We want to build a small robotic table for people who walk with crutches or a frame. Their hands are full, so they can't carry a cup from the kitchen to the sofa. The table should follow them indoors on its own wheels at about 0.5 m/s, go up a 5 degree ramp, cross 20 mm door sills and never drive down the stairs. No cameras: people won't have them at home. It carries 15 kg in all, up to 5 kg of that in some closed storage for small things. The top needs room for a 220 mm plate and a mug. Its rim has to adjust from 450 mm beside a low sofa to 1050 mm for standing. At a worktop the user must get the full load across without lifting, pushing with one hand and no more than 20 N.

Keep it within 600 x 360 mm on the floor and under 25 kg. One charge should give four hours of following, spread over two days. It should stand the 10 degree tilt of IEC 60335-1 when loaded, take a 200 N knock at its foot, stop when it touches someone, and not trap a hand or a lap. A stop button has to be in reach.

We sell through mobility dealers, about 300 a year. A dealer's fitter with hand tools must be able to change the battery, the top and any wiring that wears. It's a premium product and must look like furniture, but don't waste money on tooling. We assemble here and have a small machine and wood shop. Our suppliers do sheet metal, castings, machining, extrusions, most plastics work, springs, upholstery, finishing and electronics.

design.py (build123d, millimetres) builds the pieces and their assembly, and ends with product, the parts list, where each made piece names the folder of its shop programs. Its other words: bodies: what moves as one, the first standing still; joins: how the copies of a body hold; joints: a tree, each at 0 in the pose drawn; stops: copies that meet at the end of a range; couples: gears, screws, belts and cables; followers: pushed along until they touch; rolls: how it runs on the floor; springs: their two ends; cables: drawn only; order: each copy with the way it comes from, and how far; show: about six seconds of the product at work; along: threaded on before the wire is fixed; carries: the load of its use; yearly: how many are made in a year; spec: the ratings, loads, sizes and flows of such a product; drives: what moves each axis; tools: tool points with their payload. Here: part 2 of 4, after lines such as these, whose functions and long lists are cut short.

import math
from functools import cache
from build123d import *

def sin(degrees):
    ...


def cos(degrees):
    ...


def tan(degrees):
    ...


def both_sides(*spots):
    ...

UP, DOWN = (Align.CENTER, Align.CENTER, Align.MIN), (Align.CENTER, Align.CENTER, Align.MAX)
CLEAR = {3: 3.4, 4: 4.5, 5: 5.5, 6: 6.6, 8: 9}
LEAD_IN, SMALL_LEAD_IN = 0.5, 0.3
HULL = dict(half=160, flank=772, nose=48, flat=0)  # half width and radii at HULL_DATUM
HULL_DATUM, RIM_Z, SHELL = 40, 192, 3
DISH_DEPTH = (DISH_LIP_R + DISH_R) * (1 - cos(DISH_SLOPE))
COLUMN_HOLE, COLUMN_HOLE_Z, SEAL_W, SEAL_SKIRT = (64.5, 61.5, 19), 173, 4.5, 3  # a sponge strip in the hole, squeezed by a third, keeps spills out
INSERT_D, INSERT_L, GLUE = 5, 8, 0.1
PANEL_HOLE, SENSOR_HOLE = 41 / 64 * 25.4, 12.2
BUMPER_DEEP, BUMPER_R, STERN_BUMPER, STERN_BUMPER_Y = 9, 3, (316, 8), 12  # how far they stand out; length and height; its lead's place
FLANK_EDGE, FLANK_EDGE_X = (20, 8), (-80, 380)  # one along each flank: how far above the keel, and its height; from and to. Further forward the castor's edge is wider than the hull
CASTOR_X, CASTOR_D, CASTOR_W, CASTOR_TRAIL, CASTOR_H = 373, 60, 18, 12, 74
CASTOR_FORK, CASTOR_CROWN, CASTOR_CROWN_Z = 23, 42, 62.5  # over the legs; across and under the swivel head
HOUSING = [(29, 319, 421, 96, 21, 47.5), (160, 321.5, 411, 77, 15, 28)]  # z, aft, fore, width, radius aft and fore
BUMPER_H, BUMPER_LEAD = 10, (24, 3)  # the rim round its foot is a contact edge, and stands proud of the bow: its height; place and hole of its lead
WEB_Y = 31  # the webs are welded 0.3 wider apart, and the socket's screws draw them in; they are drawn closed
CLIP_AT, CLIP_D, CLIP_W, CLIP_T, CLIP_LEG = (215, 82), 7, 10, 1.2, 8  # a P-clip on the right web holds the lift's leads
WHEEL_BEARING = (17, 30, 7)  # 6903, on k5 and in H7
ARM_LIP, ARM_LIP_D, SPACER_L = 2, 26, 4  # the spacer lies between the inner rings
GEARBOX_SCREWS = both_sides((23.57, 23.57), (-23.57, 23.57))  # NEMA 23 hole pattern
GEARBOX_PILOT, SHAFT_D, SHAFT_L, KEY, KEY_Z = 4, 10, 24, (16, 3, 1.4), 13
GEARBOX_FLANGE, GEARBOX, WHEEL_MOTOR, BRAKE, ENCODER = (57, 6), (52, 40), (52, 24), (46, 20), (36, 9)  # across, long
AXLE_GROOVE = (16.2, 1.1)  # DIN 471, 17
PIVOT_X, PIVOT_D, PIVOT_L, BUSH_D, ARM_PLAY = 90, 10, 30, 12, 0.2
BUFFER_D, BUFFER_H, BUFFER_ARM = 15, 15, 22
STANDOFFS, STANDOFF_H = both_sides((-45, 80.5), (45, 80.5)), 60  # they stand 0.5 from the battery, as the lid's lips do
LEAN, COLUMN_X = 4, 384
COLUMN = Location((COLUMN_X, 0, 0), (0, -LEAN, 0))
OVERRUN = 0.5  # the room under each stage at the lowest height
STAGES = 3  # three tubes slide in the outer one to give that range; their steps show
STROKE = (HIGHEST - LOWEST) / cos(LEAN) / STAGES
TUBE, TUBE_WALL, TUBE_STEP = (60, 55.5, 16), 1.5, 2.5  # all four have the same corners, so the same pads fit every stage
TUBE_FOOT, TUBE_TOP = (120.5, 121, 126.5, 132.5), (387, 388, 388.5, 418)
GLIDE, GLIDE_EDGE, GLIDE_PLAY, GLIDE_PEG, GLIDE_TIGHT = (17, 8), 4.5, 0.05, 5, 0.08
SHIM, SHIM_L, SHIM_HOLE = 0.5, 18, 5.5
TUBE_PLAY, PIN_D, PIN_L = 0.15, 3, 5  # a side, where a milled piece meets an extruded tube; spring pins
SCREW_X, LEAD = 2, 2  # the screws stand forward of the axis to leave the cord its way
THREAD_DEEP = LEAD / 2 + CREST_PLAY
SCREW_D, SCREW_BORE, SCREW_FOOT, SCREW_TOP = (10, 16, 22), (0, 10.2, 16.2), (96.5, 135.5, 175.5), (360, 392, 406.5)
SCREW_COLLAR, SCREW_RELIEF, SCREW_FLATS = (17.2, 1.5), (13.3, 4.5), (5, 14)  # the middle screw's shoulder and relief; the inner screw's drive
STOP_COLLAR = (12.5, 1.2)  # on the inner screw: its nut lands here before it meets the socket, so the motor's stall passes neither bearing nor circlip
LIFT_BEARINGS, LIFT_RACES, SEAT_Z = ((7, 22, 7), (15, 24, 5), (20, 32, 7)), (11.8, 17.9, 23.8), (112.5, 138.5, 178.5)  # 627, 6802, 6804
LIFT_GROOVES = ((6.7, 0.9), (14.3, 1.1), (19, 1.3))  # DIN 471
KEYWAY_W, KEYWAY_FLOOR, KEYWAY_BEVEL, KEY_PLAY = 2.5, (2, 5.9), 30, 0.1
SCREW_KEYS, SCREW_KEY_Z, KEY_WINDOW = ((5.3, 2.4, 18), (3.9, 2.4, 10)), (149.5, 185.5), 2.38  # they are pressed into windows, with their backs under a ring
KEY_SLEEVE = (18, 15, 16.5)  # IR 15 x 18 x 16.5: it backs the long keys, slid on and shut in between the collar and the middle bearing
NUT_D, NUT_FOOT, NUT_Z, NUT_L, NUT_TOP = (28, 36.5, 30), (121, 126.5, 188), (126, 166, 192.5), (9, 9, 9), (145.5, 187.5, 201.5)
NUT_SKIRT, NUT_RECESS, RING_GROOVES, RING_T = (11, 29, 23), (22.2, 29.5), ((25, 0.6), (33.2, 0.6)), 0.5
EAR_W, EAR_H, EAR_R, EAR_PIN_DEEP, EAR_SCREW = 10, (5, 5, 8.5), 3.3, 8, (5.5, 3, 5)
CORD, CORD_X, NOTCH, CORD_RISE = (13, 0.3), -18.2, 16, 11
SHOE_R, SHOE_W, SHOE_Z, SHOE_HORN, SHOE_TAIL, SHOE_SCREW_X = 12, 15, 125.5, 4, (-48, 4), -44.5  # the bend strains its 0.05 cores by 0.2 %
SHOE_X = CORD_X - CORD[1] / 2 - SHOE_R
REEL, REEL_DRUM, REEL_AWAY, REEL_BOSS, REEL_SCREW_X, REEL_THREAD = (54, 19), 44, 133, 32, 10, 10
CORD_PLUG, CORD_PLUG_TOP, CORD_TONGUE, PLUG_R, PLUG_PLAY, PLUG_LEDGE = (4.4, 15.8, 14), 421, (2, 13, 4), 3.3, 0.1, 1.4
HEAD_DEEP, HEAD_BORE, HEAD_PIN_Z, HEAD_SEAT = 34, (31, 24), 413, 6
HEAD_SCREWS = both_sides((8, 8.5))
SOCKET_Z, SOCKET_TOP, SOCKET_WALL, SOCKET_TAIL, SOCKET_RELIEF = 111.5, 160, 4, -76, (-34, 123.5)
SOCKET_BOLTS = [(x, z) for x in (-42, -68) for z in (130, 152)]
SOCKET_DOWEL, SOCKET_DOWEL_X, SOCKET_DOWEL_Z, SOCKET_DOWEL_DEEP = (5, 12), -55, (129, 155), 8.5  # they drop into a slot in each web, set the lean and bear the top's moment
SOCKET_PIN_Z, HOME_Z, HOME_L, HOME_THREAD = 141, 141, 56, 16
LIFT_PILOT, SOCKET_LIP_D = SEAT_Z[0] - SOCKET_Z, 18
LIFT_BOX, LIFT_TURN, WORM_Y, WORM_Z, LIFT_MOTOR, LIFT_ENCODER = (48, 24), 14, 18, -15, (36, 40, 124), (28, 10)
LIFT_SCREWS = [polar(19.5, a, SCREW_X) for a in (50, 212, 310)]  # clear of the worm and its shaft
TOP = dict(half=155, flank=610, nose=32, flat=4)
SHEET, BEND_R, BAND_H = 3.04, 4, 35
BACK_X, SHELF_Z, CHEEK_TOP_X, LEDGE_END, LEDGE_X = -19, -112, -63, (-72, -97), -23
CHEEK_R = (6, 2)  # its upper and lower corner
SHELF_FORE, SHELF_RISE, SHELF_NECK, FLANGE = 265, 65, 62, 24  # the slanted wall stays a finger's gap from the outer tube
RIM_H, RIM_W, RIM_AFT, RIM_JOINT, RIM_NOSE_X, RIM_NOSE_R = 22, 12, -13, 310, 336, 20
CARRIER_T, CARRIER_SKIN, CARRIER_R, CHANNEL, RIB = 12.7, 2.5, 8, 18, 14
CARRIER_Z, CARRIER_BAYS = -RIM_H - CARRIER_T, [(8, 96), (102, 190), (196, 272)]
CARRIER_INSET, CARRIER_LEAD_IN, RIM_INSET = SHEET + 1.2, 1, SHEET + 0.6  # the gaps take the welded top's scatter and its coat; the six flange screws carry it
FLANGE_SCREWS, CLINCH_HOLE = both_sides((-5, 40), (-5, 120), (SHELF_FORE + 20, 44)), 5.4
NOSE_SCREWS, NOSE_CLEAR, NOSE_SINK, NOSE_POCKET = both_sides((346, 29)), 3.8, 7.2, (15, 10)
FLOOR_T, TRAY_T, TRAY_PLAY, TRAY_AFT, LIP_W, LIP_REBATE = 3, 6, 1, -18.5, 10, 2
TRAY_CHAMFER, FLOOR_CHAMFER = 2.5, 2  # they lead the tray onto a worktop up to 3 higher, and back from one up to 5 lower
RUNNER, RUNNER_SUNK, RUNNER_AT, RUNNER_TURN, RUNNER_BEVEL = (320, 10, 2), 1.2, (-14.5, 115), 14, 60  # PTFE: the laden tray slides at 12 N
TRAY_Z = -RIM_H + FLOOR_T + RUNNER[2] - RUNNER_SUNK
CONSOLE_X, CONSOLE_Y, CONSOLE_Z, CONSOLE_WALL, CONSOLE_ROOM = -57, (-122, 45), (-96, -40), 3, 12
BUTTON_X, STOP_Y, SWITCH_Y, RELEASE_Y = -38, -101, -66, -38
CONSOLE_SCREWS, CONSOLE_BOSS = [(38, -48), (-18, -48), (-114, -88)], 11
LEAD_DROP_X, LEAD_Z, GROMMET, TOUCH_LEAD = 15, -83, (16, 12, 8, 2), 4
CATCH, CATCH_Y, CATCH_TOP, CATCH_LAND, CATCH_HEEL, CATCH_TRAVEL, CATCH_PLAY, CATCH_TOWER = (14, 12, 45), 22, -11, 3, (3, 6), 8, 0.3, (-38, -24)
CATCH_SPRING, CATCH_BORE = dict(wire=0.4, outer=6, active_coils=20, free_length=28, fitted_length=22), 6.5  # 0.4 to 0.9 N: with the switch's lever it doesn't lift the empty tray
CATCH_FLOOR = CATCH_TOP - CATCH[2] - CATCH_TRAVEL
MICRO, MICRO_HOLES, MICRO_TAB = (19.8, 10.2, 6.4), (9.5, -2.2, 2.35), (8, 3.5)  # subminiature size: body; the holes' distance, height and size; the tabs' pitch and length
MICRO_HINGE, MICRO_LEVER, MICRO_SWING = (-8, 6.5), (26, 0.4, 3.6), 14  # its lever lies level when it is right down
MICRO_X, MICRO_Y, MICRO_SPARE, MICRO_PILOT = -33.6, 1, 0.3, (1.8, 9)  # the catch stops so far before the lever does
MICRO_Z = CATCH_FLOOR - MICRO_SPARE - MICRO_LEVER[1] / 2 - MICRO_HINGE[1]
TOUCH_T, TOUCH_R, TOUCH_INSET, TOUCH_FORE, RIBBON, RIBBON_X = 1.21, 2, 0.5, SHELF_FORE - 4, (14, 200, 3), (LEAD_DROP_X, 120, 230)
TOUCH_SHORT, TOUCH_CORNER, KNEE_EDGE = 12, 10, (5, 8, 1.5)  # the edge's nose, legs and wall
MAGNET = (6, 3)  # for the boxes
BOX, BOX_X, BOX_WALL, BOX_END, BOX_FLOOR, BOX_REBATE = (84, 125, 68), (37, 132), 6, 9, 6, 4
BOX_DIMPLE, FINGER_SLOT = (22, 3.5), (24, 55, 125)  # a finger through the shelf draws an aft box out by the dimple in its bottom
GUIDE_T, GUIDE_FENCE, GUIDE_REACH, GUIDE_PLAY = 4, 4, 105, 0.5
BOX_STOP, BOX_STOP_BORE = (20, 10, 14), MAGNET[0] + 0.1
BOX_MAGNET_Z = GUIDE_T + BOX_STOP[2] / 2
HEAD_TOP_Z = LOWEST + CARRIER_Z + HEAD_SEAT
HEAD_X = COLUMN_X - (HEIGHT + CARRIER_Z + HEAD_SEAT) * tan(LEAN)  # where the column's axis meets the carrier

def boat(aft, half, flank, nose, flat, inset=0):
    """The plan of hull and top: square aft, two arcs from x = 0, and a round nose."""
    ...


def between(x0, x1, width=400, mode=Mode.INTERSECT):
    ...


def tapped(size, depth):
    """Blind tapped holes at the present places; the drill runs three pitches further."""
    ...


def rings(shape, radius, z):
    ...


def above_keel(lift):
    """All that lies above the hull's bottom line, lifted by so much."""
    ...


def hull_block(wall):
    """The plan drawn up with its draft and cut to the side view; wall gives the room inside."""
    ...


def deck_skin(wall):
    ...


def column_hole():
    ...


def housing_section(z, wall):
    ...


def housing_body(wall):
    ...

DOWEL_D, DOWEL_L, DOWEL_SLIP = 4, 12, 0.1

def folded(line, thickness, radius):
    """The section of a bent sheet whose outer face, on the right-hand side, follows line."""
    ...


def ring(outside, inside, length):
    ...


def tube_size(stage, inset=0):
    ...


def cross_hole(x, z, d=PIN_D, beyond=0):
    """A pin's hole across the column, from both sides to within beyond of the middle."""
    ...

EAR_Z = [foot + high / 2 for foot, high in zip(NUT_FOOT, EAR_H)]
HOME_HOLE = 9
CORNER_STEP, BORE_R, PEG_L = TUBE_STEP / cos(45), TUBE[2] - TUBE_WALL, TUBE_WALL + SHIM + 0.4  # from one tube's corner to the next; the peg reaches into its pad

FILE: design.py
def make_mouth_pad():
    """In a tube's mouth, it bears on the next tube's corner; its origin is the centre of its own tube's."""
    with BuildPart() as pad:
        with BuildSketch():
            Circle(BORE_R - SHIM)
            with Locations((-CORNER_STEP, 0)):
                Circle(TUBE[2] + GLIDE_PLAY, mode=Mode.SUBTRACT)
            between(0, 2 * TUBE[2], GLIDE[0])
        extrude(amount=GLIDE[1] / 2, both=True)
        chamfer(pad.edges().filter_by(GeomType.CIRCLE).filter_by(lambda e: e.radius > BORE_R), LEAD_IN)
        with Locations(Location((TUBE[2] - 2 * GLUE, 0, 0), (0, 90, 0))):
            Cylinder((GLIDE_PEG + GLIDE_TIGHT) / 2, PEG_L, align=DOWN)
        chamfer(pad.faces().filter_by(Axis.X).sort_by(Axis.X)[-1].edges(), SMALL_LEAD_IN)
    return pad.part


def shim_turn(radius):
    return math.degrees(SHIM_L / (radius + SHIM / 2))


def shim(radius):
    """It is curved to the tube's corner, and hangs on its pad's peg."""
    with BuildPart() as strip:
        with BuildSketch(Plane.XZ.rotated((0, 0, -shim_turn(radius) / 2))):
            between(radius, radius + SHIM, GLIDE[1], Mode.ADD)
        revolve(axis=Axis.Z, revolution_arc=shim_turn(radius))
        with Locations(Plane.YZ):
            Hole(SHIM_HOLE / 2)
    return strip.part


def make_glide_shim():
    return shim(TUBE[2])


def make_mouth_shim():
    return shim(BORE_R - SHIM)


STOP_PIN_Z, STOP_PIN_L = NUT_TOP[2] + STROKE + PIN_D / 2, 26  # a pin through the outer screw ends the stroke of all three stages


def screw_shoulder(n):
    return SEAT_Z[n] + LIFT_BEARINGS[n][2] + KEY_SLEEVE[2] * (n == 1)


STOP_COLLAR_Z = screw_shoulder(0) + STOP_COLLAR[1]


def screw_profile(n):
    """Diameter and height along a screw, from its foot to its top."""
    seat, (groove, slot), d = LIFT_BEARINGS[n][0], LIFT_GROOVES[n], SCREW_D[n]
    foot, low, shoulder, top = SCREW_FOOT[n], SEAT_Z[n], screw_shoulder(n), SCREW_TOP[n]
    journal = [(seat - 2 * SMALL_LEAD_IN, foot), (seat, foot + SMALL_LEAD_IN), (seat, low - slot), (groove, low - slot), (groove, low), (seat, low), (seat, shoulder)]
    collar, relief = shoulder + SCREW_COLLAR[1], shoulder + SCREW_COLLAR[1] + SCREW_RELIEF[1]
    neck = ([(STOP_COLLAR[0], shoulder), (STOP_COLLAR[0], STOP_COLLAR_Z), (d, STOP_COLLAR_Z)],
            [(SCREW_COLLAR[0], shoulder), (SCREW_COLLAR[0], collar), (SCREW_RELIEF[0], collar), (SCREW_RELIEF[0], relief), (d, relief)], [(d, shoulder)])[n]
    return journal + neck + [(d, top - 1), (d - 2, top)]


def slot_planes(start, end, r):
    """On both sides of a screw, so far from its axis, with x along it."""
    return [Plane((side * r, 0, (start + end) / 2), x_dir=(0, 0, 1), z_dir=(side, 0, 0)) for side in (1, -1)]


def keyway(n):
    """From and to, and how far from the axis its flanks meet the thread's root."""
    return SCREW_KEY_Z[n] - SCREW_KEYS[n][2] / 2 - KEYWAY_W, SCREW_TOP[n] + KEYWAY_W, math.sqrt((SCREW_D[n] / 2 - THREAD_DEEP) ** 2 - (KEYWAY_W / 2) ** 2)


def key_window(n):
    """From and to, and a radius inside the bore."""
    half = (SCREW_KEYS[n - 1][2] + KEY_WINDOW) / 2
    return SCREW_KEY_Z[n - 1] - half, SCREW_KEY_Z[n - 1] + half, SCREW_BORE[n] / 2 - 1


def lead_screw(n):
    with BuildPart() as screw:
        with BuildSketch(Plane.XZ):
            Polygon(*[(d / 2, z) for d, z in [(SCREW_BORE[n], SCREW_FOOT[n]), *screw_profile(n), (SCREW_BORE[n], SCREW_TOP[n])]], align=None)
        revolve(axis=Axis.Z)
        if n < 2:
            start, end, root = keyway(n)
            for r, taper in ((KEYWAY_FLOOR[n], 0), (root, -KEYWAY_BEVEL)):
                with BuildSketch(*slot_planes(start, end, r)):
                    SlotOverall(end - start, KEYWAY_W)
                extrude(amount=SCREW_D[n] / 2, taper=taper, mode=Mode.SUBTRACT)
        if n > 0:
            start, end, r = key_window(n)
            with BuildSketch(*slot_planes(start, end, r)):
                SlotOverall(end - start, KEY_WINDOW)
            extrude(amount=SCREW_D[n] / 2, mode=Mode.SUBTRACT)
        if n == 0:
            with Locations((0, 0, SCREW_FOOT[0])), PolarLocations(SCREW_FLATS[0] / 2, 2):
                Box(SCREW_D[0], SCREW_D[0], SCREW_FLATS[1], align=(Align.MIN, Align.CENTER, Align.MIN), mode=Mode.SUBTRACT)
        if n == 2:
            cross_hole(0, STOP_PIN_Z)
    return screw.part


def make_inner_lead_screw():
    return lead_screw(0)


def make_middle_lead_screw():
    return lead_screw(1)


def make_outer_lead_screw():
    return lead_screw(2)


def screw_key(n):
    with BuildPart() as key:
        Box(*SCREW_KEYS[n], align=(Align.MIN, Align.CENTER, Align.CENTER))
    return key.part


def make_screw_key():
    return screw_key(0)


def make_upper_key():
    return screw_key(1)


def ear_reach(n):
    return tube_size(n + 1, TUBE_WALL + TUBE_PLAY)[1] / 2


def ear_outline(n):
    with BuildSketch() as flat:
        Circle(NUT_D[n] / 2)
        Rectangle(EAR_W, 2 * ear_reach(n))
        fillet(flat.vertices().filter_by(lambda v: 1 < abs(v.Y) < ear_reach(n) - 1), EAR_R)
    return flat.sketch


EAR_SEAT = tube_size(STAGES)[1] / 2 - EAR_SCREW[1]  # the screws' heads are flush with the tube


def lead_nut(n):
    foot, top = NUT_FOOT[n], NUT_TOP[n]
    with BuildPart() as nut:
        with Locations((0, 0, foot)):
            Cylinder(NUT_D[n] / 2, top - foot, align=UP)
        extrude(Plane.XY.offset(foot) * ear_outline(n), EAR_H[n], dir=(0, 0, 1))
        with Locations((0, 0, top)):
            Hole(SCREW_D[n] / 2)
        with Locations((0, 0, foot)):
            Cylinder(NUT_SKIRT[n] / 2, NUT_Z[n] - foot, align=UP, mode=Mode.SUBTRACT)
        if n < 2:
            (_, seat, wide), (groove, slot) = LIFT_BEARINGS[n + 1], RING_GROOVES[n]
            with Locations((0, 0, top)):
                CounterBoreHole(NUT_RECESS[n] / 2, seat / 2, top - SEAT_Z[n + 1], top - NUT_Z[n] - NUT_L[n])
            with Locations((0, 0, SEAT_Z[n + 1] + wide)):
                Cylinder(groove / 2, slot, align=UP, mode=Mode.SUBTRACT)
            chamfer(rings(nut, seat / 2, top), SMALL_LEAD_IN)
            cross_hole(0, EAR_Z[n], beyond=ear_reach(n) - EAR_PIN_DEEP)
        else:
            cross_hole(0, EAR_Z[n], EAR_SCREW[0], EAR_SEAT)
            with Locations(*[Location((0, side * EAR_SEAT, EAR_Z[n]), (-90 * side, 0, 0)) for side in (1, -1)]):
                tapped(3, EAR_SCREW[2] + 2)
    return nut.part


def make_inner_lead_nut():
    return lead_nut(0)


def make_middle_lead_nut():
    return lead_nut(1)


def make_outer_lead_nut():
    return lead_nut(2)


HEAD_FACE = Location((0, 0, HEAD_TOP_Z / cos(LEAN)), (0, LEAN, 0))  # level, on the leaning column
HEAD_THREAD, HEAD_PIN_DEEP, HEAD_NOTCH_X = 16, PIN_L + 1, CORD_X + CORD_PLUG[0] / 2 + PLUG_PLAY  # the threads run out into the bore


def plug_seat():
    """Seen from aft; it is open above."""
    with BuildSketch(Plane.YZ.offset(HEAD_NOTCH_X)) as seat:
        with Locations((0, CORD_PLUG_TOP - CORD_PLUG[2])):
            RectangleRounded(NOTCH, HEAD_DEEP, PLUG_R, align=(Align.CENTER, Align.MIN))
    return seat.sketch


def make_column_head():
    foot = TUBE_TOP[STAGES] - HEAD_DEEP
    with BuildPart() as head:
        with BuildSketch(Plane.XY.offset(foot)):
            RectangleRounded(*tube_size(STAGES, TUBE_WALL + TUBE_PLAY))
        extrude(amount=HEAD_DEEP)
        chamfer(head.edges().group_by(Axis.Z)[0], SMALL_LEAD_IN)
        with BuildSketch(Plane.XY.offset(TUBE_TOP[STAGES])):
            RectangleRounded(*tube_size(STAGES))
        extrude(amount=10)
        with BuildSketch(Plane.XY.offset(foot)):  # the cord's way
            between(-TUBE[0], HEAD_NOTCH_X - PLUG_LEDGE, NOTCH, Mode.ADD)
        extrude(amount=2 * HEAD_DEEP, mode=Mode.SUBTRACT)
        extrude(plug_seat(), PLUG_LEDGE, dir=(-1, 0, 0), mode=Mode.SUBTRACT)
        split(bisect_by=Plane(HEAD_FACE), keep=Keep.BOTTOM)
        with Locations((SCREW_X, 0, foot)):
            Cylinder(HEAD_BORE[0] / 2, HEAD_BORE[1], align=UP, mode=Mode.SUBTRACT)  # room for the outer screw's end
        with Locations(*[HEAD_FACE * Pos(x, y) for x, y in HEAD_SCREWS]):
            Cylinder(8 / 2, HEAD_THREAD, align=DOWN, mode=Mode.SUBTRACT)
        cross_hole(SCREW_X, HEAD_PIN_Z, beyond=tube_size(STAGES)[1] / 2 - HEAD_PIN_DEEP)
    return head.part


def socket_outline():
    with BuildSketch() as flat:
        between(SOCKET_TAIL, TUBE[0] / 2 + SOCKET_WALL, 2 * WEB_Y, Mode.ADD)
        fillet(flat.vertices().group_by(Axis.X)[-1], TUBE[2] + SOCKET_WALL)
    return flat.sketch


SOCKET_THREAD, SHOE_THREAD, HOME_CLEAR = 15, 7, -SOCKET_TAIL - TUBE[0] / 2 - HOME_THREAD


def shoe_slot():
    with BuildSketch() as slot:
        with Locations((CORD_X + 3, 0)):
            RectangleRounded(30, NOTCH, 3.3, align=(Align.MAX, Align.CENTER))
    return slot.sketch


def make_column_socket():
    with BuildPart() as socket:
        extrude(Plane.XY.offset(SOCKET_Z) * socket_outline(), SOCKET_TOP - SOCKET_Z, dir=(0, 0, 1))
        with BuildSketch(Plane.XY.offset(TUBE_FOOT[0])):
            RectangleRounded(*tube_size(0, -TUBE_PLAY))
        extrude(amount=SOCKET_TOP, mode=Mode.SUBTRACT)
        chamfer(socket.faces().sort_by(Axis.Z)[-1].inner_wires()[0].edges(), LEAD_IN)
        with BuildSketch(Plane.XY.offset(SOCKET_RELIEF[1])):  # room for the motor, and the cord's way in
            between(SOCKET_TAIL - 1, SOCKET_RELIEF[0], mode=Mode.ADD)
            add(shoe_slot())
        extrude(amount=-20, mode=Mode.SUBTRACT)
        with Locations(Location((SCREW_X, 0, SOCKET_Z), (180, 0, 0))):
            CounterBoreHole(SOCKET_LIP_D / 2, LIFT_BEARINGS[0][1] / 2, LIFT_PILOT + LIFT_BEARINGS[0][2])
        chamfer(rings(socket, LIFT_BEARINGS[0][1] / 2, SOCKET_Z), LEAD_IN)
        with Locations(*[(x, y, SOCKET_Z) for x, y in LIFT_SCREWS]):
            Cylinder(3 / 2, TUBE_FOOT[0] - SOCKET_Z, align=UP, mode=Mode.SUBTRACT)
        with Locations(*[Location((x, side * WEB_Y, z), (-90 * side, 0, 0)) for x, z in SOCKET_BOLTS for side in (1, -1)]):
            tapped(6, SOCKET_THREAD)
        with Locations(Location((SOCKET_TAIL, 0, HOME_Z), (0, 90, 0))):
            Cylinder(8 / 2, -SOCKET_TAIL, align=UP, mode=Mode.SUBTRACT)  # M8 x 1 for the home sensor
            Cylinder(HOME_HOLE / 2, HOME_CLEAR, align=UP, mode=Mode.SUBTRACT)
        cross_hole(SCREW_X, SOCKET_PIN_Z)
        with Locations(Location((SHOE_SCREW_X, 0, SOCKET_RELIEF[1]), (180, 0, 0))):
            tapped(3, SHOE_THREAD)
        for z in SOCKET_DOWEL_Z:
            cross_hole(SOCKET_DOWEL_X, z, SOCKET_DOWEL[0], WEB_Y - SOCKET_DOWEL_DEEP - 1)
    return socket.part


def shoe_outline():
    """Seen from the side: its tail lies under the socket, its back clears the tubes' feet, and its horn stands inside them."""
    (tail, thick), roof, back = SHOE_TAIL, SOCKET_RELIEF[1], TUBE_FOOT[0] - OVERRUN
    step, face = -TUBE[0] / 2 - OVERRUN, SHOE_X + SHOE_R
    with BuildSketch() as flat:
        with BuildLine():
            top = Polyline((SHOE_X - math.sqrt(SHOE_R**2 - (SHOE_Z - roof + thick) ** 2), roof - thick), (tail, roof - thick), (tail, roof), (step, roof),
                           (step, back), (face - SHOE_HORN, back), (face - SHOE_HORN, SHOE_Z), (face, SHOE_Z))
            RadiusArc(top @ 1, top @ 0, SHOE_R)
        make_face()
    return flat.sketch


def make_cord_shoe():
    with BuildPart() as shoe:
        extrude(shoe_outline(), SHOE_W, dir=(0, 0, 1))
        with Locations(Location((SHOE_SCREW_X, SOCKET_RELIEF[1], SHOE_W / 2), (-90, 0, 0))):
            Hole(CLEAR[3] / 2, SHOE_TAIL[1])
    return shoe.part


# ---------------------------------------------------------------- top; z = 0 is its rim
CHEEK = [(CHEEK_TOP_X, 0), LEDGE_END, (LEDGE_X, SHELF_Z), (BACK_X + SHEET, SHELF_Z), (BACK_X + SHEET, -BAND_H)]
INSIDE_HALF = TOP["half"] - SHEET - 0.1


def band_side(fore):
    """The band and one cheek, seen from the side."""
    with BuildSketch() as side:
        Polygon(*CHEEK, (fore, -BAND_H), (fore, 0), align=None)
        fillet(side.vertices().group_by(Axis.Y)[-1].sort_by(Axis.X)[0], CHEEK_R[0])
        fillet(side.vertices().sort_by(Axis.X)[0], CHEEK_R[1])
    return side.sketch


def make_top_band():
    """One strip, rolled round the top, whose ends hang down as cheeks."""
    with BuildPart() as band:
        extrude(boat(-90, **TOP), -SHELF_Z, dir=(0, 0, -1))
        extrude(boat(-99, **TOP, inset=SHEET), -SHELF_Z, dir=(0, 0, -1), mode=Mode.SUBTRACT)
        extrude(Plane.XZ * band_side(400), 200, both=True, mode=Mode.INTERSECT)
    return band.part


SHELF_CREST = SHELF_FORE + (CARRIER_Z - SHELF_Z) / tan(SHELF_RISE)
SHELF_LINE = [(LEDGE_END[0] + 1, LEDGE_END[1] - 0.3), (LEDGE_X, SHELF_Z), (SHELF_FORE, SHELF_Z), (SHELF_CREST, CARRIER_Z), (SHELF_CREST - FLANGE, CARRIER_Z)]
SHELF_SETBACK = (BEND_R + SHEET) * tan(SHELF_RISE / 2)
SHELF_FOOT = TOP["half"] - TOP["flank"] + math.sqrt((TOP["flank"] - SHEET - 0.1) ** 2 - (SHELF_FORE - SHELF_SETBACK) ** 2)
SHELF_TAPER = 56  # up the slanted wall, its edges run in from SHELF_FOOT to SHELF_NECK


def finger_slots():
    wide, inner, outer = FINGER_SLOT
    with BuildSketch() as slots:
        with Locations(*both_sides((BOX_X[0], (inner + outer) / 2))):
            SlotOverall(outer - inner, wide, rotation=90)
    return slots.sketch


def make_under_shelf():
    slope = Plane((SHELF_FORE, 0, SHELF_Z), x_dir=(cos(SHELF_RISE), 0, sin(SHELF_RISE)), z_dir=(-sin(SHELF_RISE), 0, cos(SHELF_RISE))).offset(-1)
    with BuildPart() as shelf:
        extrude(Plane.XZ * folded(SHELF_LINE, SHEET, BEND_R), TOP["half"], both=True)
        with BuildSketch():
            add(boat(-90, **TOP, inset=SHEET + 0.1))
            between(-90, SHELF_FORE - SHELF_SETBACK)
            between(SHELF_FORE - SHELF_SETBACK, 400, 2 * SHELF_FOOT, Mode.ADD)
            add(finger_slots(), mode=Mode.SUBTRACT)
            with Locations((LEAD_DROP_X, 0)):
                Circle(TOUCH_LEAD / 2, mode=Mode.SUBTRACT)
        extrude(amount=2 * SHELF_Z, mode=Mode.INTERSECT)
        with BuildSketch(slope):
            Polygon((SHELF_SETBACK, SHELF_FOOT), (SHELF_SETBACK + SHELF_TAPER, SHELF_NECK), (120, SHELF_NECK), (120, 120), (SHELF_SETBACK, 120), align=None)
            mirror(about=Plane.XZ)
        extrude(amount=2 * FLANGE, mode=Mode.SUBTRACT)
        with Locations(*[(x, y, CARRIER_Z) for x, y in FLANGE_SCREWS if x > 0]):
            Hole(CLINCH_HOLE / 2, SHEET + 1)
    return shelf.part


TOUCH_Z = SHELF_Z - RIBBON[2] - TOUCH_T
LEDGE_RISE = math.degrees(math.atan2(SHELF_LINE[0][1] - SHELF_Z, LEDGE_X - SHELF_LINE[0][0]))
TOUCH_AFT = LEDGE_END[0] + TOUCH_SHORT
TOUCH_LINE = [(TOUCH_AFT, TOUCH_Z + (LEDGE_X - TOUCH_AFT) * tan(LEDGE_RISE)), (LEDGE_X, TOUCH_Z), (TOUCH_FORE, TOUCH_Z)]


def touch_outline(aft):
    with BuildSketch() as plan:
        add(boat(aft, **TOP, inset=TOUCH_INSET))
        between(aft, TOUCH_FORE)
        fillet(plan.vertices().group_by(Axis.X)[-1], 6)
        fillet(plan.vertices().group_by(Axis.X)[0], TOUCH_CORNER)
        add(finger_slots(), mode=Mode.SUBTRACT)
    return plan.sketch


def make_touch_plate():
    """It follows the shelf and its ledge."""
    with BuildPart() as plate:
        extrude(Plane.XZ * folded(TOUCH_LINE, TOUCH_T, TOUCH_R), TOP["half"], both=True)
        extrude(touch_outline(-90), -2 * SHELF_Z, dir=(0, 0, -1), mode=Mode.INTERSECT)
        fillet(plate.edges().filter_by(lambda e: e.length < 2 * TOUCH_T).group_by(Axis.X)[0], TOUCH_CORNER)
    return plate.part


BACK_LINE = [(BACK_X + FLANGE, CARRIER_Z), (BACK_X, CARRIER_Z), (BACK_X, SHELF_Z + SHEET)]
BACK_HOLES = [(0, LEAD_Z, GROMMET[1]), *((y, z, CLEAR[4]) for y, z in CONSOLE_SCREWS)]


def on_back(y, z):
    """A place on the back wall's outer face, with z out of it."""
    return Location((BACK_X, y, z), (0, -90, 0))


def make_back_wall():
    with BuildPart() as wall:
        extrude(Plane.XZ * folded(BACK_LINE, SHEET, BEND_R), INSIDE_HALF, both=True)
        with Locations(*[(x, y, CARRIER_Z) for x, y in FLANGE_SCREWS if x < 0]):
            Hole(CLINCH_HOLE / 2, SHEET + 1)
        for y, z, d in BACK_HOLES:
            with Locations(on_back(y, z)):
                Hole(d / 2, SHEET + 1)
    return wall.part


MICRO_SEAT = Plane((MICRO_X - MICRO[2] / 2, MICRO_Y, MICRO_Z), x_dir=(0, 1, 0), z_dir=(1, 0, 0))
MICRO_SCREWS = [(side * MICRO_HOLES[0] / 2, MICRO_HOLES[1]) for side in (1, -1)]


def make_console():
    """A box that the back wall closes, with the catch's guide and the tray switch's seat at one end."""
    (y0, y1), (z0, z1), (long, wide, _), wall = CONSOLE_Y, CONSOLE_Z, CATCH, CONSOLE_WALL
    tower, guide = CATCH_TOWER, BACK_X - long - 2 * CATCH_PLAY
    with BuildPart() as console:
        with BuildSketch(Plane.YZ.offset(BACK_X)):
            with Locations(((y0 + y1) / 2, (z0 + z1) / 2)):
                RectangleRounded(y1 - y0, z1 - z0, wall)
        extrude(amount=CONSOLE_X - BACK_X)
        with BuildSketch(Plane.YZ.offset(BACK_X)):
            with Locations((y0 + wall, z0 + wall)):
                Rectangle(CONSOLE_ROOM - y0 - wall, z1 - z0 - 2 * wall, align=Align.MIN)
            with Locations(*CONSOLE_SCREWS):
                Rectangle(CONSOLE_BOSS, CONSOLE_BOSS, mode=Mode.SUBTRACT)
        extrude(amount=CONSOLE_X + wall - BACK_X, mode=Mode.SUBTRACT)
        with BuildSketch(Plane.XZ.offset(-CATCH_Y)):
            Polygon((BACK_X, z1), (BACK_X, tower[1]), tower, (tower[0] - tower[1] + z1, z1), align=None)
        extrude(amount=wide / 2 + wall + 1, both=True)
        with BuildSketch(Plane.XZ.offset(-CATCH_Y)):
            with Locations((guide, CATCH_FLOOR)):
                Rectangle(BACK_X - guide, -CATCH_FLOOR, align=Align.MIN)
                Rectangle(CATCH_HEEL[0], CATCH_HEEL[1] + CATCH_TRAVEL, align=(Align.MAX, Align.MIN))
        extrude(amount=wide / 2 + CATCH_PLAY, both=True, mode=Mode.SUBTRACT)
        with BuildSketch(MICRO_SEAT):
            Rectangle(MICRO[0] - 2, MICRO[1])
        extrude(amount=CONSOLE_X + wall - MICRO_SEAT.origin.X)
        with Locations(MICRO_SEAT), Locations(*MICRO_SCREWS):
            Hole(MICRO_PILOT[0] / 2, MICRO_PILOT[1])
        with BuildSketch(MICRO_SEAT):  # the lever's way to the catch
            with Locations((0, MICRO_HINGE[1] - 1)):
                Rectangle(MICRO_HINGE[0] + MICRO_LEVER[0] + 1, CATCH_TRAVEL + 1, align=Align.MIN)
        extrude(amount=BACK_X - MICRO_SEAT.origin.X, mode=Mode.SUBTRACT)
        with Locations(*[(BUTTON_X, y, z1) for y in (STOP_Y, SWITCH_Y, RELEASE_Y)]):
            Hole(PANEL_HOLE / 2, wall + 1)
        with Locations(*[on_back(y, z) * Rot(180, 0, 0) for y, z in CONSOLE_SCREWS]):
            Hole(INSERT_D / 2, INSERT_L + 2)
    return console.part


def catch_outline():
    """Seen from the side, from the foot of the face that holds the tray."""
    (long, _, high), (out, heel) = CATCH, CATCH_HEEL
    with BuildSketch() as flat:
        Polygon((0, 0), (0, high), (-CATCH_LAND, high), (-long, high - long + CATCH_LAND), (-long, heel), (-long - out, heel), (-long - out, 0), align=None)
        fillet(flat.vertices().group_by(Axis.Y)[-1], 1)
    return flat.sketch


def make_tray_catch():
    with BuildPart() as catch:
        extrude(catch_outline(), CATCH[1], dir=(0, 0, 1))
        with Locations(Location((-CATCH[0] / 2, 0, CATCH[1] / 2), (90, 0, 0))):
            Hole(CATCH_BORE / 2, CATCH_SPRING["fitted_length"] - CATCH_TRAVEL)
    return catch.part


def make_catch_spring():
    return ring(CATCH_SPRING["outer"], CATCH_SPRING["outer"] - 2 * CATCH_SPRING["wire"], CATCH_SPRING["fitted_length"])


def carrier_bays():
    with BuildSketch() as bays:
        for aft, fore in CARRIER_BAYS:
            between(aft, fore, mode=Mode.ADD)
        add(boat(-10, **TOP, inset=CARRIER_INSET + RIB + 1), mode=Mode.INTERSECT)
        Rectangle(800, CHANNEL + 2 * RIB, mode=Mode.SUBTRACT)
        fillet(bays.vertices(), CARRIER_R)
    return bays.sketch


HEAD_POCKET = (tube_size(STAGES)[0] + 1, tube_size(STAGES)[1] + 0.2, tube_size(STAGES)[2])
CHANNEL_END, FLANGE_SEAT = HEAD_X + HEAD_NOTCH_X + CHANNEL / 2, 7


def make_top_carrier():
    """A ribbed plate on the column's head; z = 0 is its underside."""
    with BuildPart() as carrier:
        extrude(boat(BACK_X, **TOP, inset=CARRIER_INSET), CARRIER_T, dir=(0, 0, 1))
        chamfer(carrier.edges().group_by(Axis.Z)[0], CARRIER_LEAD_IN)
        with BuildSketch(Plane.XY.offset(CARRIER_SKIN)):
            add(carrier_bays())
            with Locations((CHANNEL_END - 200, 0)):
                SlotOverall(400, CHANNEL)  # the leads' way aft
        extrude(amount=CARRIER_T, mode=Mode.SUBTRACT)
        with BuildSketch():
            with Locations((HEAD_X + 0.2, 0)):
                RectangleRounded(*HEAD_POCKET)
        extrude(amount=HEAD_SEAT, mode=Mode.SUBTRACT)
        chamfer(carrier.faces().sort_by(Axis.Z)[0].inner_wires()[0].edges(), LEAD_IN)
        with Locations(*[(HEAD_X + x, y) for x, y in HEAD_SCREWS]):
            Hole(CLEAR[8] / 2)
        with Locations((LEAD_DROP_X, 0)):
            Hole(GROMMET[1] / 2)
        with Locations(*[(x, y, CARRIER_T) for x, y in FLANGE_SCREWS]):
            CounterBoreHole(CLEAR[4] / 2, 8 / 2, CARRIER_T - FLANGE_SEAT)
        with Locations(*[Location((x, y, 0), (180, 0, 0)) for x, y in NOSE_SCREWS]):
            CounterSinkHole(NOSE_CLEAR / 2, NOSE_SINK / 2, counter_sink_angle=90)
    return carrier.part


WELL_INSET = RIM_INSET + RIM_W


def well_outline(aft, play=0, short=0):
    """The room inside the wooden rim, less play at the flanks, and so much short of its nose."""
    with BuildSketch() as room:
        add(boat(aft, **TOP, inset=WELL_INSET + play))
        between(aft, RIM_NOSE_X - short)
        fillet(room.vertices().group_by(Axis.X)[-1], RIM_NOSE_R - play)
    return room.sketch


def rim_outline(nose):
    with BuildSketch() as flat:
        add(boat(RIM_AFT, **TOP, inset=RIM_INSET))
        add(well_outline(-30), mode=Mode.SUBTRACT)
        joint = Location((0, TOP["half"] - TOP["flank"]), -math.degrees(math.asin(RIM_JOINT / TOP["flank"])))
        with BuildSketch(mode=Mode.SUBTRACT if nose else Mode.INTERSECT):
            with Locations(joint):
                Rectangle(500, 2000, align=(Align.MAX, Align.CENTER))
            between(-30, 400, mode=Mode.INTERSECT)
            split(bisect_by=Plane.XZ, keep=Keep.BOTTOM)
            if nose:
                mirror(about=Plane.XZ)
    return flat.sketch


def make_rim_strip():
    with BuildPart() as strip:
        extrude(rim_outline(False), RIM_H, dir=(0, 0, 1))
    return strip.part


NOSE_PILOT = (2.5, 15)


def make_rim_nose():
    """The cap over the column's screws; it comes off to exchange the top."""
    with BuildPart() as nose:
        extrude(rim_outline(True), RIM_H, dir=(0, 0, 1))
        with BuildSketch():
            with Locations((HEAD_X + HEAD_SCREWS[0][0], 0)):
                SlotCenterToCenter(2 * HEAD_SCREWS[0][1], NOSE_POCKET[0], rotation=90)
        extrude(amount=NOSE_POCKET[1], mode=Mode.SUBTRACT)
        with Locations(*NOSE_SCREWS):
            Cylinder(NOSE_PILOT[0] / 2, NOSE_PILOT[1], align=UP, mode=Mode.SUBTRACT)
    return nose.part


def make_top_floor():
    with BuildPart() as floor:
        extrude(well_outline(BACK_X, 0.3, 0.3), FLOOR_T, dir=(0, 0, 1))
        chamfer(floor.faces().sort_by(Axis.Z)[-1].edges().sort_by(Axis.X)[0], FLOOR_CHAMFER)
    return floor.part

RUNNERS = [Pos(RUNNER_AT[0], side * RUNNER_AT[1], RUNNER_SUNK) * Rot(0, 0, -side * RUNNER_TURN) for side in (1, -1)]
RUNNER_GROOVE = RUNNER[1] + 2 * GLUE


def runner_grooves():
    """They run out through the tray's aft edge."""
    with BuildSketch() as grooves:
        with Locations(*[at * Pos(RUNNER[0] / 2 - RUNNER[1], 0, -RUNNER_SUNK) for at in RUNNERS]):
            SlotCenterToCenter(RUNNER[0] + 2 * RUNNER[1], RUNNER_GROOVE)
    return grooves.sketch


def make_tray():
    with BuildPart() as tray:
        extrude(well_outline(TRAY_AFT, TRAY_PLAY), TRAY_T, dir=(0, 0, 1))
        chamfer(tray.edges().group_by(Axis.Z)[0], TRAY_CHAMFER)
        with BuildSketch(Plane.XY.offset(TRAY_T)):
            between(TRAY_AFT, TRAY_AFT + LIP_W, mode=Mode.ADD)
        extrude(amount=-LIP_REBATE, mode=Mode.SUBTRACT)
        extrude(runner_grooves(), RUNNER_SUNK, dir=(0, 0, 1), mode=Mode.SUBTRACT)
    return tray.part


LIP = (LIP_W, 2 * (TOP["half"] - WELL_INSET - TRAY_PLAY), -TRAY_Z - TRAY_T + LIP_REBATE)


def make_tray_lip():
    with BuildPart() as lip:
        Box(*LIP, align=UP)
    return lip.part


BOX_INNER = BOX[1] - 2 * (BOX_END - BOX_REBATE)
BOX_MAGNET_DEEP = BOX_END - 2


def make_box_end():
    """Lies inner face up, with rebates for the sides and the bottom; its magnet lies just under the outer face."""
    with BuildPart() as end:
        Box(BOX[0], BOX[2], BOX_END - BOX_REBATE, align=(Align.CENTER, Align.MIN, Align.MIN))
        with Locations((0, BOX_FLOOR)):
            Box(BOX[0] - 2 * BOX_WALL, BOX[2] - BOX_FLOOR, BOX_END, align=(Align.CENTER, Align.MIN, Align.MIN))
        with Locations((0, BOX_MAGNET_Z, BOX_END)):
            Hole(MAGNET[0] / 2 + 0.05, BOX_MAGNET_DEEP)
    return end.part


def make_box_side():
    """Lies inner face up, with a rebate for the bottom."""
    with BuildPart() as side:
        Box(BOX_INNER, BOX[2], BOX_WALL, align=(Align.CENTER, Align.MIN, Align.MIN))
        with Locations((0, 0, BOX_WALL / 2)):
            Box(BOX_INNER, BOX_FLOOR, BOX_WALL, align=(Align.CENTER, Align.MIN, Align.MIN), mode=Mode.SUBTRACT)
    return side.part


def make_box_bottom():
    with BuildPart() as bottom:
        Box(BOX[0] - BOX_WALL, BOX_INNER, BOX_FLOOR, align=UP)
        Cylinder(BOX_DIMPLE[0] / 2, BOX_DIMPLE[1], align=UP, mode=Mode.SUBTRACT)
    return bottom.part


def make_box_guide():
    """A comb along the middle of the shelf, with a low fence beside each box."""
    beside = BOX[0] / 2 + GUIDE_PLAY
    aft, fore = BOX_X[0] - beside - GUIDE_FENCE, BOX_X[1] + beside + GUIDE_FENCE
    with BuildPart() as guide:
        with BuildSketch() as comb:
            for x0, x1 in ((aft, aft + GUIDE_FENCE), (BOX_X[0] + beside, BOX_X[1] - beside), (fore - GUIDE_FENCE, fore)):
                between(x0, x1, 2 * GUIDE_REACH, Mode.ADD)
            between(aft, fore, BOX_STOP[1], Mode.ADD)
            chamfer(comb.vertices().filter_by(lambda v: abs(v.Y) > GUIDE_REACH - 1), 1)
            with Locations((LEAD_DROP_X, 0)):
                Circle(TOUCH_LEAD / 2, mode=Mode.SUBTRACT)
        extrude(amount=GUIDE_T)
    return guide.part


def make_box_stop():
    """Holds a magnet for the box on either side."""
    with BuildPart() as stop:
        Box(*BOX_STOP)
        with Locations(Plane.XZ):
            Hole(BOX_STOP_BORE / 2)
    return stop.part


# ---------------------------------------------------------------- standard parts
CAP_HEAD = {3: (5.5, 2.5), 4: (7, 3), 6: (10, 5), 8: (13, 6)}  # ISO 4762: diameter, key
BUTTON_HEAD = {3: (5.7, 1.65, 2), 4: (7.6, 2.2, 2.5), 6: (10.5, 3.3, 4)}  # ISO 7380: diameter, height, key
BUFFER_PLATE = 1.5


def stack(*steps, bore=0):
    """A round part from steps of diameter, from and to."""
    with BuildPart() as part:
        for d, z0, z1 in steps:
            with Locations((0, 0, z0)):
                Cylinder(d / 2, z1 - z0, align=UP)
        if bore:
            with Locations(part.part.center()):
                Hole(bore / 2)
    return part.part


def hexagon(flats, z0, z1):
    with BuildPart() as prism:
        with BuildSketch(Plane.XY.offset(z0)):
            RegularPolygon(flats / 2, 6, major_radius=False, rotation=30)
        extrude(amount=z1 - z0)
    return prism.part


def make_cap_screw(d=4, length=10):
    head, key = CAP_HEAD[d]
    with BuildPart() as screw:
        add(stack((d, -length, 0), (head, 0, d)))
        chamfer(rings(screw, head / 2, d) + rings(screw, d / 2, -length), d / 10)
        add(hexagon(key, 0.45 * d, d), mode=Mode.SUBTRACT)
    return screw.part


def make_button_screw(d=4, length=10):
    head, high, key = BUTTON_HEAD[d]
    with BuildPart() as screw:
        with BuildSketch(Plane.XZ):
            with BuildLine():
                Polyline((0.62 * key, high), (0, high), (0, -length), (0.4 * d, -length), (d / 2, 0.1 * d - length), (d / 2, 0), (head / 2, 0), (head / 2, 0.15 * high))
                RadiusArc((head / 2, 0.15 * high), (0.62 * key, high), -0.7 * head)
            make_face()
        revolve(axis=Axis.Z)
        add(hexagon(key, 0.4 * high, high), mode=Mode.SUBTRACT)
    return screw.part


def make_wood_screw(d=3.5, length=25):
    with BuildPart() as screw:
        with BuildSketch(Plane.XZ):
            Polygon((0, 0), (0, -length), (d / 2, 1.2 * d - length), (d / 2, -d / 2), (d, 0), align=None)
        revolve(axis=Axis.Z)
        add(hexagon(0.7 * d, -d / 2, 0), mode=Mode.SUBTRACT)
    return screw.part


def make_tapping_screw(d=2.2, length=13, head=4.2, high=1.83):
    with BuildPart() as screw:
        add(stack((d, -length, 0), (head, 0, high)))
        fillet(rings(screw, head / 2, high), high / 2)
        chamfer(rings(screw, d / 2, -length), d / 3)
        with Locations((0, 0, high)), PolarLocations(0, 2, angular_range=180):
            Box(d, d / 5, high / 2, align=DOWN, mode=Mode.SUBTRACT)
    return screw.part


def make_shoulder_screw():
    with BuildPart() as screw:
        add(stack((8, -13, -2.8), (6.25, -2.8, 0), (PIVOT_D, 0, PIVOT_L), (16, PIVOT_L, PIVOT_L + 7)))
        chamfer(rings(screw, 8, PIVOT_L + 7) + rings(screw, 4, -13), 0.7)
        add(hexagon(5, PIVOT_L + 2.8, PIVOT_L + 7), mode=Mode.SUBTRACT)
    return screw.part


def make_panel_nut(d=16, flats=19, thick=2.5):
    with BuildPart() as nut:
        with BuildSketch(Plane.XZ):
            Polygon((d / 2 + 0.2, 0), (0.58 * flats, 0), (0.58 * flats, thick - 0.052 * flats), (0.49 * flats, thick), (d / 2 + 0.2, thick), (d / 2, thick - 0.2), (d / 2, 0.2), align=None)
        revolve(axis=Axis.Z)
        add(hexagon(flats, 0, thick), rotation=(0, 0, 30), mode=Mode.INTERSECT)
    return nut.part


def make_lock_nut(d=6, flats=10, body=5.2, high=7):
    """ISO 10511."""
    with BuildPart() as nut:
        add(hexagon(flats, 0, body))
        with Locations((0, 0, body)):
            Cone(0.47 * flats, 0.4 * flats, high - body, align=UP)
        Hole(d / 2)
    return nut.part


def make_p_clip(d=CLIP_D):
    """Closed round leads that run along y; its legs point to +x."""
    r, bend, hole = (d + CLIP_T) / 2, 1 + CLIP_T / 2, d / 2 + CLIP_LEG
    centre, upper, end = r + CLIP_T / 2, 1.5 * CLIP_T + 0.2, hole + CLIP_W / 2
    fall = math.degrees(math.asin((centre - upper - bend) / (r + bend)))
    with BuildPart() as clip:
        with BuildLine(Plane.XZ) as path:
            Line((end, CLIP_T / 2), (0, CLIP_T / 2))
            CenterArc((0, centre), r, -90, -270 - fall)
            CenterArc(((r + bend) * cos(fall), upper + bend), bend, 180 - fall, 90 + fall)
            Line(((r + bend) * cos(fall), upper), (end, upper))
        with BuildSketch(Plane(origin=(end, 0, CLIP_T / 2), x_dir=(0, 1, 0), z_dir=(-1, 0, 0))):
            Rectangle(CLIP_W, CLIP_T)
        sweep(path=path.line)
        with Locations((hole, 0)):
            Hole(4.4 / 2)
        fillet(clip.edges().filter_by(Axis.Z).group_by(Axis.X)[-1], 0.4 * CLIP_W)
    return clip.part


def make_standoff(length=STANDOFF_H):
    with BuildPart() as standoff:
        add(hexagon(10, 0, length))
        Cylinder(6 / 2, 10, align=DOWN)
        with Locations((0, 0, length)):
            Hole(6 / 2, 12)
    return standoff.part


def make_dowel(d=DOWEL_D, length=DOWEL_L):
    with BuildPart() as dowel:
        Cylinder(d / 2, length, align=UP)
        chamfer(dowel.edges().filter_by(GeomType.CIRCLE), d / 10)
    return dowel.part


def make_spring_pin(length=PIN_L):
    with BuildPart() as pin:
        add(stack((PIN_D, -length, 0), bore=0.6 * PIN_D))
        chamfer(rings(pin, PIN_D / 2, 0) + rings(pin, PIN_D / 2, -length), 0.3)
        Box(0.36, PIN_D, length, align=(Align.CENTER, Align.MAX, Align.MAX), mode=Mode.SUBTRACT)
    return pin.part


def make_circlip(groove=AXLE_GROOVE[0], thick=1, back=2.3, lug=3.8, gap=3.3):
    """DIN 471, sprung into its groove."""
    with BuildPart() as clip:
        with BuildSketch():
            with Locations((0, 0.2 * back)):
                Circle(groove / 2 + 0.8 * back)
            Rectangle(gap + 1.7 * lug, groove / 2 + lug, align=(Align.CENTER, Align.MAX))
            Circle(groove / 2 + lug, mode=Mode.INTERSECT)
            Circle(groove / 2, mode=Mode.SUBTRACT)
            Rectangle(gap, groove, align=(Align.CENTER, Align.MAX), mode=Mode.SUBTRACT)
            with GridLocations(gap + 0.85 * lug, 0, 2, 1), Locations((0, -groove / 2 - 0.35 * lug)):
                Circle(0.2 * lug, mode=Mode.SUBTRACT)
        extrude(amount=thick)
    return clip.part


def make_bore_ring(n=0, wall=1.65, gap=6):
    """A flat wire ring, sprung into its groove."""
    with BuildPart() as clip:
        add(ring(RING_GROOVES[n][0], RING_GROOVES[n][0] - 2 * wall, RING_T))
        Box(gap, RING_GROOVES[n][0], RING_T, align=(Align.CENTER, Align.MAX, Align.MIN), mode=Mode.SUBTRACT)
    return clip.part


def make_key():
    with BuildPart() as key:
        with BuildSketch():
            SlotOverall(*KEY[:2])
        extrude(amount=KEY[1])
    return key.part


def make_inner_ring(size=WHEEL_BEARING, race=21.2):
    return ring(race, size[0], size[2])


def make_outer_ring(size=WHEEL_BEARING, race=21.2):
    """With its balls and shields."""
    with BuildPart() as outer:
        add(ring(size[1], size[1] - 3.5, size[2]))
        add(stack((size[1] - 3.5, 0.3, size[2] - 0.3), bore=race + 0.1))
    return outer.part


def make_bush():
    with BuildPart() as bush:
        add(stack((BUSH_D, -9, 0), (18, 0, 1), bore=PIVOT_D))
        chamfer(rings(bush, BUSH_D / 2, -9) + rings(bush, PIVOT_D / 2, 1), 0.4)
    return bush.part


def make_buffer(d=BUFFER_D):
    with BuildPart() as buffer:
        Cylinder(d / 2, BUFFER_H - BUFFER_PLATE, align=UP)
        fillet(buffer.edges().sort_by(Axis.Z)[-1], 2)
    return buffer.part


def make_buffer_stud(d=BUFFER_D, stud=4):
    return stack((stud, -10, 0), (d, 0, BUFFER_PLATE))


def make_grommet(panel=SHEET):
    """The panel lies from z = 0 down."""
    flange, hole, bore, lip = GROMMET
    with BuildPart() as grommet:
        add(stack((flange, 0, lip), (hole, -panel, 0), (flange, -panel - lip, -panel), bore=bore))
        fillet(grommet.edges().filter_by(GeomType.CIRCLE).filter_by(lambda e: e.radius > hole / 2 + 0.1), 0.4 * lip)
    return grommet.part


def make_column_seal():
    """It follows the edge of the deck's hole, and is drawn unsqueezed."""
    gap = (COLUMN_HOLE[1] - TUBE[1]) / 2
    with BuildPart() as seal:
        extrude(column_hole(), RIM_Z)
        add(deck_skin(0), mode=Mode.INTERSECT)
        add(Pos(0, 0, -SEAL_SKIRT) * deck_skin(SHELL), mode=Mode.SUBTRACT)
        with BuildSketch(Plane(COLUMN)):
            RectangleRounded(*tube_size(0, SEAL_W - gap))
        extrude(amount=TUBE_TOP[0], mode=Mode.SUBTRACT)
        split(bisect_by=Plane.XY.offset(RIM_Z - DISH_DEPTH - 2 * SHELL - SEAL_SKIRT), keep=Keep.TOP)
    return seal.part


def make_tray_runner():
    """z = 0 is its back; both ends are bevelled."""
    (long, wide, thick), bevel = RUNNER, RUNNER[2] * tan(RUNNER_BEVEL)
    with BuildPart() as runner:
        with BuildSketch(Plane.XZ):
            Polygon((0, 0), (bevel, -thick), (long - bevel, -thick), (long, 0), align=None)
        extrude(amount=wide / 2, both=True)
    return runner.part


def make_bumper():
    foot = HOUSING[0][0]
    with BuildPart() as strip:
        loft([Plane.XY.offset(z) * housing_section(z, -BUMPER_DEEP) for z in (foot, foot + BUMPER_H)], ruled=True)
        fillet([edge for face in strip.faces().filter_by(Plane.XY) for edge in face.edges()], BUMPER_R)
        add(housing_body(0), mode=Mode.SUBTRACT)
    return strip.part


def make_stern_bumper():
    """z = 0 is its back."""
    with BuildPart() as strip:
        Box(*STERN_BUMPER[::-1], BUMPER_DEEP, align=UP)
        fillet(strip.edges().group_by(Axis.Z)[-1], BUMPER_R)
    return strip.part


def flank_edge(side):
    """It follows the hull's lower line; its aft end is bevelled to lead a leg onto it. Its outer edges are drawn sharp."""
    (lift, high), (aft, fore), half = FLANK_EDGE, FLANK_EDGE_X, HULL["half"]
    with BuildPart() as strip:
        add(hull_block(-BUMPER_DEEP))
        add(above_keel(lift), mode=Mode.INTERSECT)
        add(above_keel(lift + high), mode=Mode.SUBTRACT)
        with BuildSketch():
            Polygon((aft, 0), (aft, side * (half - 2)), (aft + 20, side * (half + 18)), (fore, side * (half + 18)), (fore, 0), align=None)
        extrude(amount=RIM_Z + 30, both=True, mode=Mode.INTERSECT)
        add(hull_block(0), mode=Mode.SUBTRACT)
    return strip.part


def make_left_flank_edge():
    return flank_edge(1)


def make_right_flank_edge():
    return flank_edge(-1)


def make_knee_edge():
    """It lies astride the sheet's edge, which is at x = 0."""
    nose, legs, wall = KNEE_EDGE
    with BuildPart() as strip:
        with BuildSketch(Plane.XZ) as section:
            between(-nose, legs, SHEET + 2 * wall, Mode.ADD)
            fillet(section.vertices().group_by(Axis.X)[0], SHEET / 2 + wall - LEAD_IN)
            between(0, legs, SHEET, Mode.SUBTRACT)
        extrude(amount=INSIDE_HALF - LEAD_IN, both=True)
    return strip.part


# ---------------------------------------------------------------- bought units
# Wheel drive: z = 0 is the gearbox's face. The leads leave toward +y.
DRIVE_Z = [-sum(size[1] for size in (GEARBOX_FLANGE, GEARBOX, WHEEL_MOTOR, BRAKE, ENCODER)[:n]) for n in range(1, 6)]
KEY_AT = Location((SHAFT_D / 2 + KEY[2] - 0.2 - KEY[1], 0, KEY_Z), (0, 90, 0))
OUTLET, PLANET_CARRIER = (8, 3), 30


def make_wheel_gearbox():
    with BuildPart() as gearbox:
        with BuildSketch():
            RectangleRounded(GEARBOX_FLANGE[0], GEARBOX_FLANGE[0], 5)
            with Locations(*GEARBOX_SCREWS):
                Circle(CLEAR[4] / 2, mode=Mode.SUBTRACT)
        extrude(amount=DRIVE_Z[0])
        add(stack((GEARBOX[0], DRIVE_Z[1], DRIVE_Z[0])))
        add(ring(WHEEL_BEARING[1] - 0.04, ARM_LIP_D, GEARBOX_PILOT))
        add(stack((SHAFT_D + 0.1, -8, 0), (PLANET_CARRIER + 0.1, -16.05, -7.95)), mode=Mode.SUBTRACT)
    return gearbox.part


def make_gearbox_shaft():
    with BuildPart() as shaft:
        add(stack((PLANET_CARRIER, -16, -8), (SHAFT_D - 0.02, -8, SHAFT_L)))
        chamfer(shaft.edges().sort_by(Axis.Z)[-1], LEAD_IN)
        add(KEY_AT * make_key(), mode=Mode.SUBTRACT)
    return shaft.part


def drive_can(size, top):
    with BuildPart() as can:
        add(stack((size[0], top - size[1], top)))
        chamfer(can.edges().sort_by(Axis.Z)[0], 1)
        with Locations(Location((0, 0, top - size[1] / 2), (-90, 0, 0))):
            Cylinder(min(OUTLET[0], size[1] - 3) / 2, size[0] / 2 + OUTLET[1], align=UP)
    return can.part


def make_wheel_motor():
    return drive_can(WHEEL_MOTOR, DRIVE_Z[1])


def make_wheel_brake():
    return drive_can(BRAKE, DRIVE_Z[2])


def make_wheel_encoder():
    return drive_can(ENCODER, DRIVE_Z[3])


# Castor: z = 0 is the floor
CASTOR_RACE_Z, CASTOR_AXLE, CASTOR_STEM, CASTOR_EYE = CASTOR_H - 7, 8, 10, 5.5


def make_castor_stem():
    with BuildPart() as stem:
        add(stack((12, CASTOR_D + 2, CASTOR_RACE_Z), (30, CASTOR_RACE_Z, CASTOR_H - 4), (10, CASTOR_H, CASTOR_H + CASTOR_STEM)))
        add(hexagon(17, CASTOR_H - 4, CASTOR_H))
        add(stack((20, CASTOR_D + 1, CASTOR_CROWN_Z - 0.05)))
    return stem.part


def make_castor_fork():
    inner, crown = CASTOR_W + 1, CASTOR_CROWN_Z
    with BuildPart() as fork:
        with BuildSketch(Plane.XZ) as leg:
            Polygon((-12, crown), (CASTOR_TRAIL - 7, CASTOR_D / 2 - CASTOR_EYE), (CASTOR_TRAIL + 7, CASTOR_D / 2 - CASTOR_EYE), (12, crown), align=None)
            fillet(leg.vertices().group_by(Axis.Y)[0], 5)
        extrude(amount=CASTOR_FORK / 2, both=True)
        Box(60, inner, 2 * crown, mode=Mode.SUBTRACT)
        add(stack((CASTOR_CROWN, crown, CASTOR_RACE_Z - 0.05), bore=12.1))
        with Locations(Location((CASTOR_TRAIL, 0, CASTOR_D / 2), (90, 0, 0))):
            Cylinder(CASTOR_EYE - 0.2, inner)
            add(stack((14, -CASTOR_W / 2 - 0.1, CASTOR_W / 2 + 0.1), bore=CASTOR_AXLE), mode=Mode.SUBTRACT)
            Hole(6.1 / 2)
    return fork.part


def make_castor_wheel():
    with BuildPart() as wheel:
        Cylinder(CASTOR_D / 2, CASTOR_W)
        fillet(wheel.edges().filter_by(GeomType.CIRCLE), 5)
        Hole(CASTOR_AXLE / 2 + 0.03)
    return wheel.part


# Lift motor
LIFT_OUTPUT = (16, 1.5, 20)  # the worm wheel's hub: across, from and to under the box's face
LIFT_GRIP = 12


def along_worm(d, x0, x1):
    return Location((0, WORM_Y, WORM_Z), (0, -90, 0)) * stack((d, x0, x1))


def make_lift_gearbox():
    """z = 0 is its face on the socket."""
    with BuildPart() as gearbox:
        add(Rot(0, 0, LIFT_TURN) * along_worm(16, -10, LIFT_MOTOR[1]))
        Cylinder(LIFT_BOX[0] / 2, LIFT_BOX[1], align=DOWN)
        add(ring(LIFT_BEARINGS[0][1] - 0.04, SOCKET_LIP_D, LIFT_PILOT))
        Cylinder(LIFT_OUTPUT[0] / 2 + 0.05, LIFT_OUTPUT[2] + 0.05, align=DOWN, mode=Mode.SUBTRACT)
        with Locations(*[Location((x - SCREW_X, y, -LIFT_BOX[1]), (180, 0, 0)) for x, y in LIFT_SCREWS]):
            CounterBoreHole(CLEAR[3] / 2, 6 / 2, LIFT_BOX[1] - LIFT_GRIP)
    return gearbox.part


def make_lift_output():
    with BuildPart() as output:
        add(stack((LIFT_OUTPUT[0], -LIFT_OUTPUT[2], -LIFT_OUTPUT[1])))
        with BuildSketch():
            Circle((LIFT_BEARINGS[0][0] + 0.05) / 2)
            Rectangle(SCREW_FLATS[0] + 0.05, LIFT_OUTPUT[0], mode=Mode.INTERSECT)
        extrude(amount=-LIFT_OUTPUT[2], mode=Mode.SUBTRACT)
    return output.part


def make_lift_motor():
    with BuildPart() as motor:
        add(Rot(0, 0, LIFT_TURN) * along_worm(*LIFT_MOTOR))
        fillet(motor.edges().filter_by(GeomType.CIRCLE), 2)
    return motor.part


def make_lift_encoder():
    with BuildPart() as encoder:
        add(Rot(0, 0, LIFT_TURN) * along_worm(LIFT_ENCODER[0], LIFT_MOTOR[2], LIFT_MOTOR[2] + LIFT_ENCODER[1]))
    return encoder.part


def make_cord_reel():
    """Its axis lies along y, with the boss on the left web; the cord leaves at the top, toward +x."""
    d, wide = REEL
    with BuildPart() as reel:
        add(stack((d, -wide / 2, wide / 2), (REEL_BOSS, wide / 2, WEB_Y)), rotation=(-90, 0, 0))
        with Locations((0, 0, REEL_DRUM / 2)):
            Box(d / 2, wide, d - REEL_DRUM, align=(Align.MIN, Align.CENTER, Align.CENTER))
        with Locations(*[Location((side * REEL_SCREW_X, WEB_Y, 0), (-90, 0, 0)) for side in (1, -1)]):
            Hole(4 / 2, REEL_THREAD)
    return reel.part


def make_cord_plug():
    """It latches on the cord's end; z = 0 is its shoulder."""
    with BuildPart() as plug:
        Box(*CORD_PLUG, align=DOWN)
        fillet(plug.edges().filter_by(Axis.X).group_by(Axis.Z)[0], PLUG_R)
        Box(*CORD_TONGUE, align=UP)
        chamfer(plug.edges().group_by(Axis.Z)[-1], LEAD_IN)
    return plug.part


# Panel parts: z = 0 is the panel's front
STOP = dict(collar=20, head=30, head_h=11, rise=20, travel=4, neck=9.5, deep=28, tab=6)
SWITCH = dict(head=18, button=12, travel=2.5, thread=15, deep=26, tab=7)
CHARGE = dict(head=13.8, deep=14, tab=4.5)
SONAR, FLOOR_SENSOR = dict(d=16, head=19, deep=24), dict(d=12, head=14, deep=20)
TAB = (2.8, 0.5)


def make_stop_body():
    with BuildPart() as body:
        add(stack((16, -STOP["neck"], 0), (STOP["collar"], 0, 5)))
        fillet(body.edges().sort_by(Axis.Z)[-1], 1.2)
        add(stack((13.4, -STOP["travel"] + 4.2, 5)), mode=Mode.SUBTRACT)
    return body.part


def make_stop_head():
    with BuildPart() as head:
        add(stack((STOP["head"], STOP["rise"] - STOP["head_h"], STOP["rise"])))
        fillet(head.edges().sort_by(Axis.Z)[-1], 6)
        add(stack((13.2, 4.2, STOP["rise"] - STOP["head_h"])))
    return head.part


def make_stop_nut():
    with BuildPart() as nut:
        add(stack((STOP["collar"], -6, -2), bore=16))
        with PolarLocations(STOP["collar"] / 2, 12):
            Hole(1)
    return nut.part


def make_stop_contacts():
    with BuildPart() as contacts:
        with Locations((0, 0, -STOP["neck"])):
            Box(STOP["collar"], STOP["collar"], 6, align=DOWN)
            fillet(contacts.edges().filter_by(Axis.Z), 2)
            with GridLocations(8.8, 0, 2, 1):
                Box(8.5, 17.8, STOP["deep"] - STOP["neck"], align=DOWN)
        with Locations((0, 0, -STOP["deep"])), GridLocations(8.8, 13.3, 2, 2):
            Box(*TAB, STOP["tab"], align=DOWN)
    return contacts.part
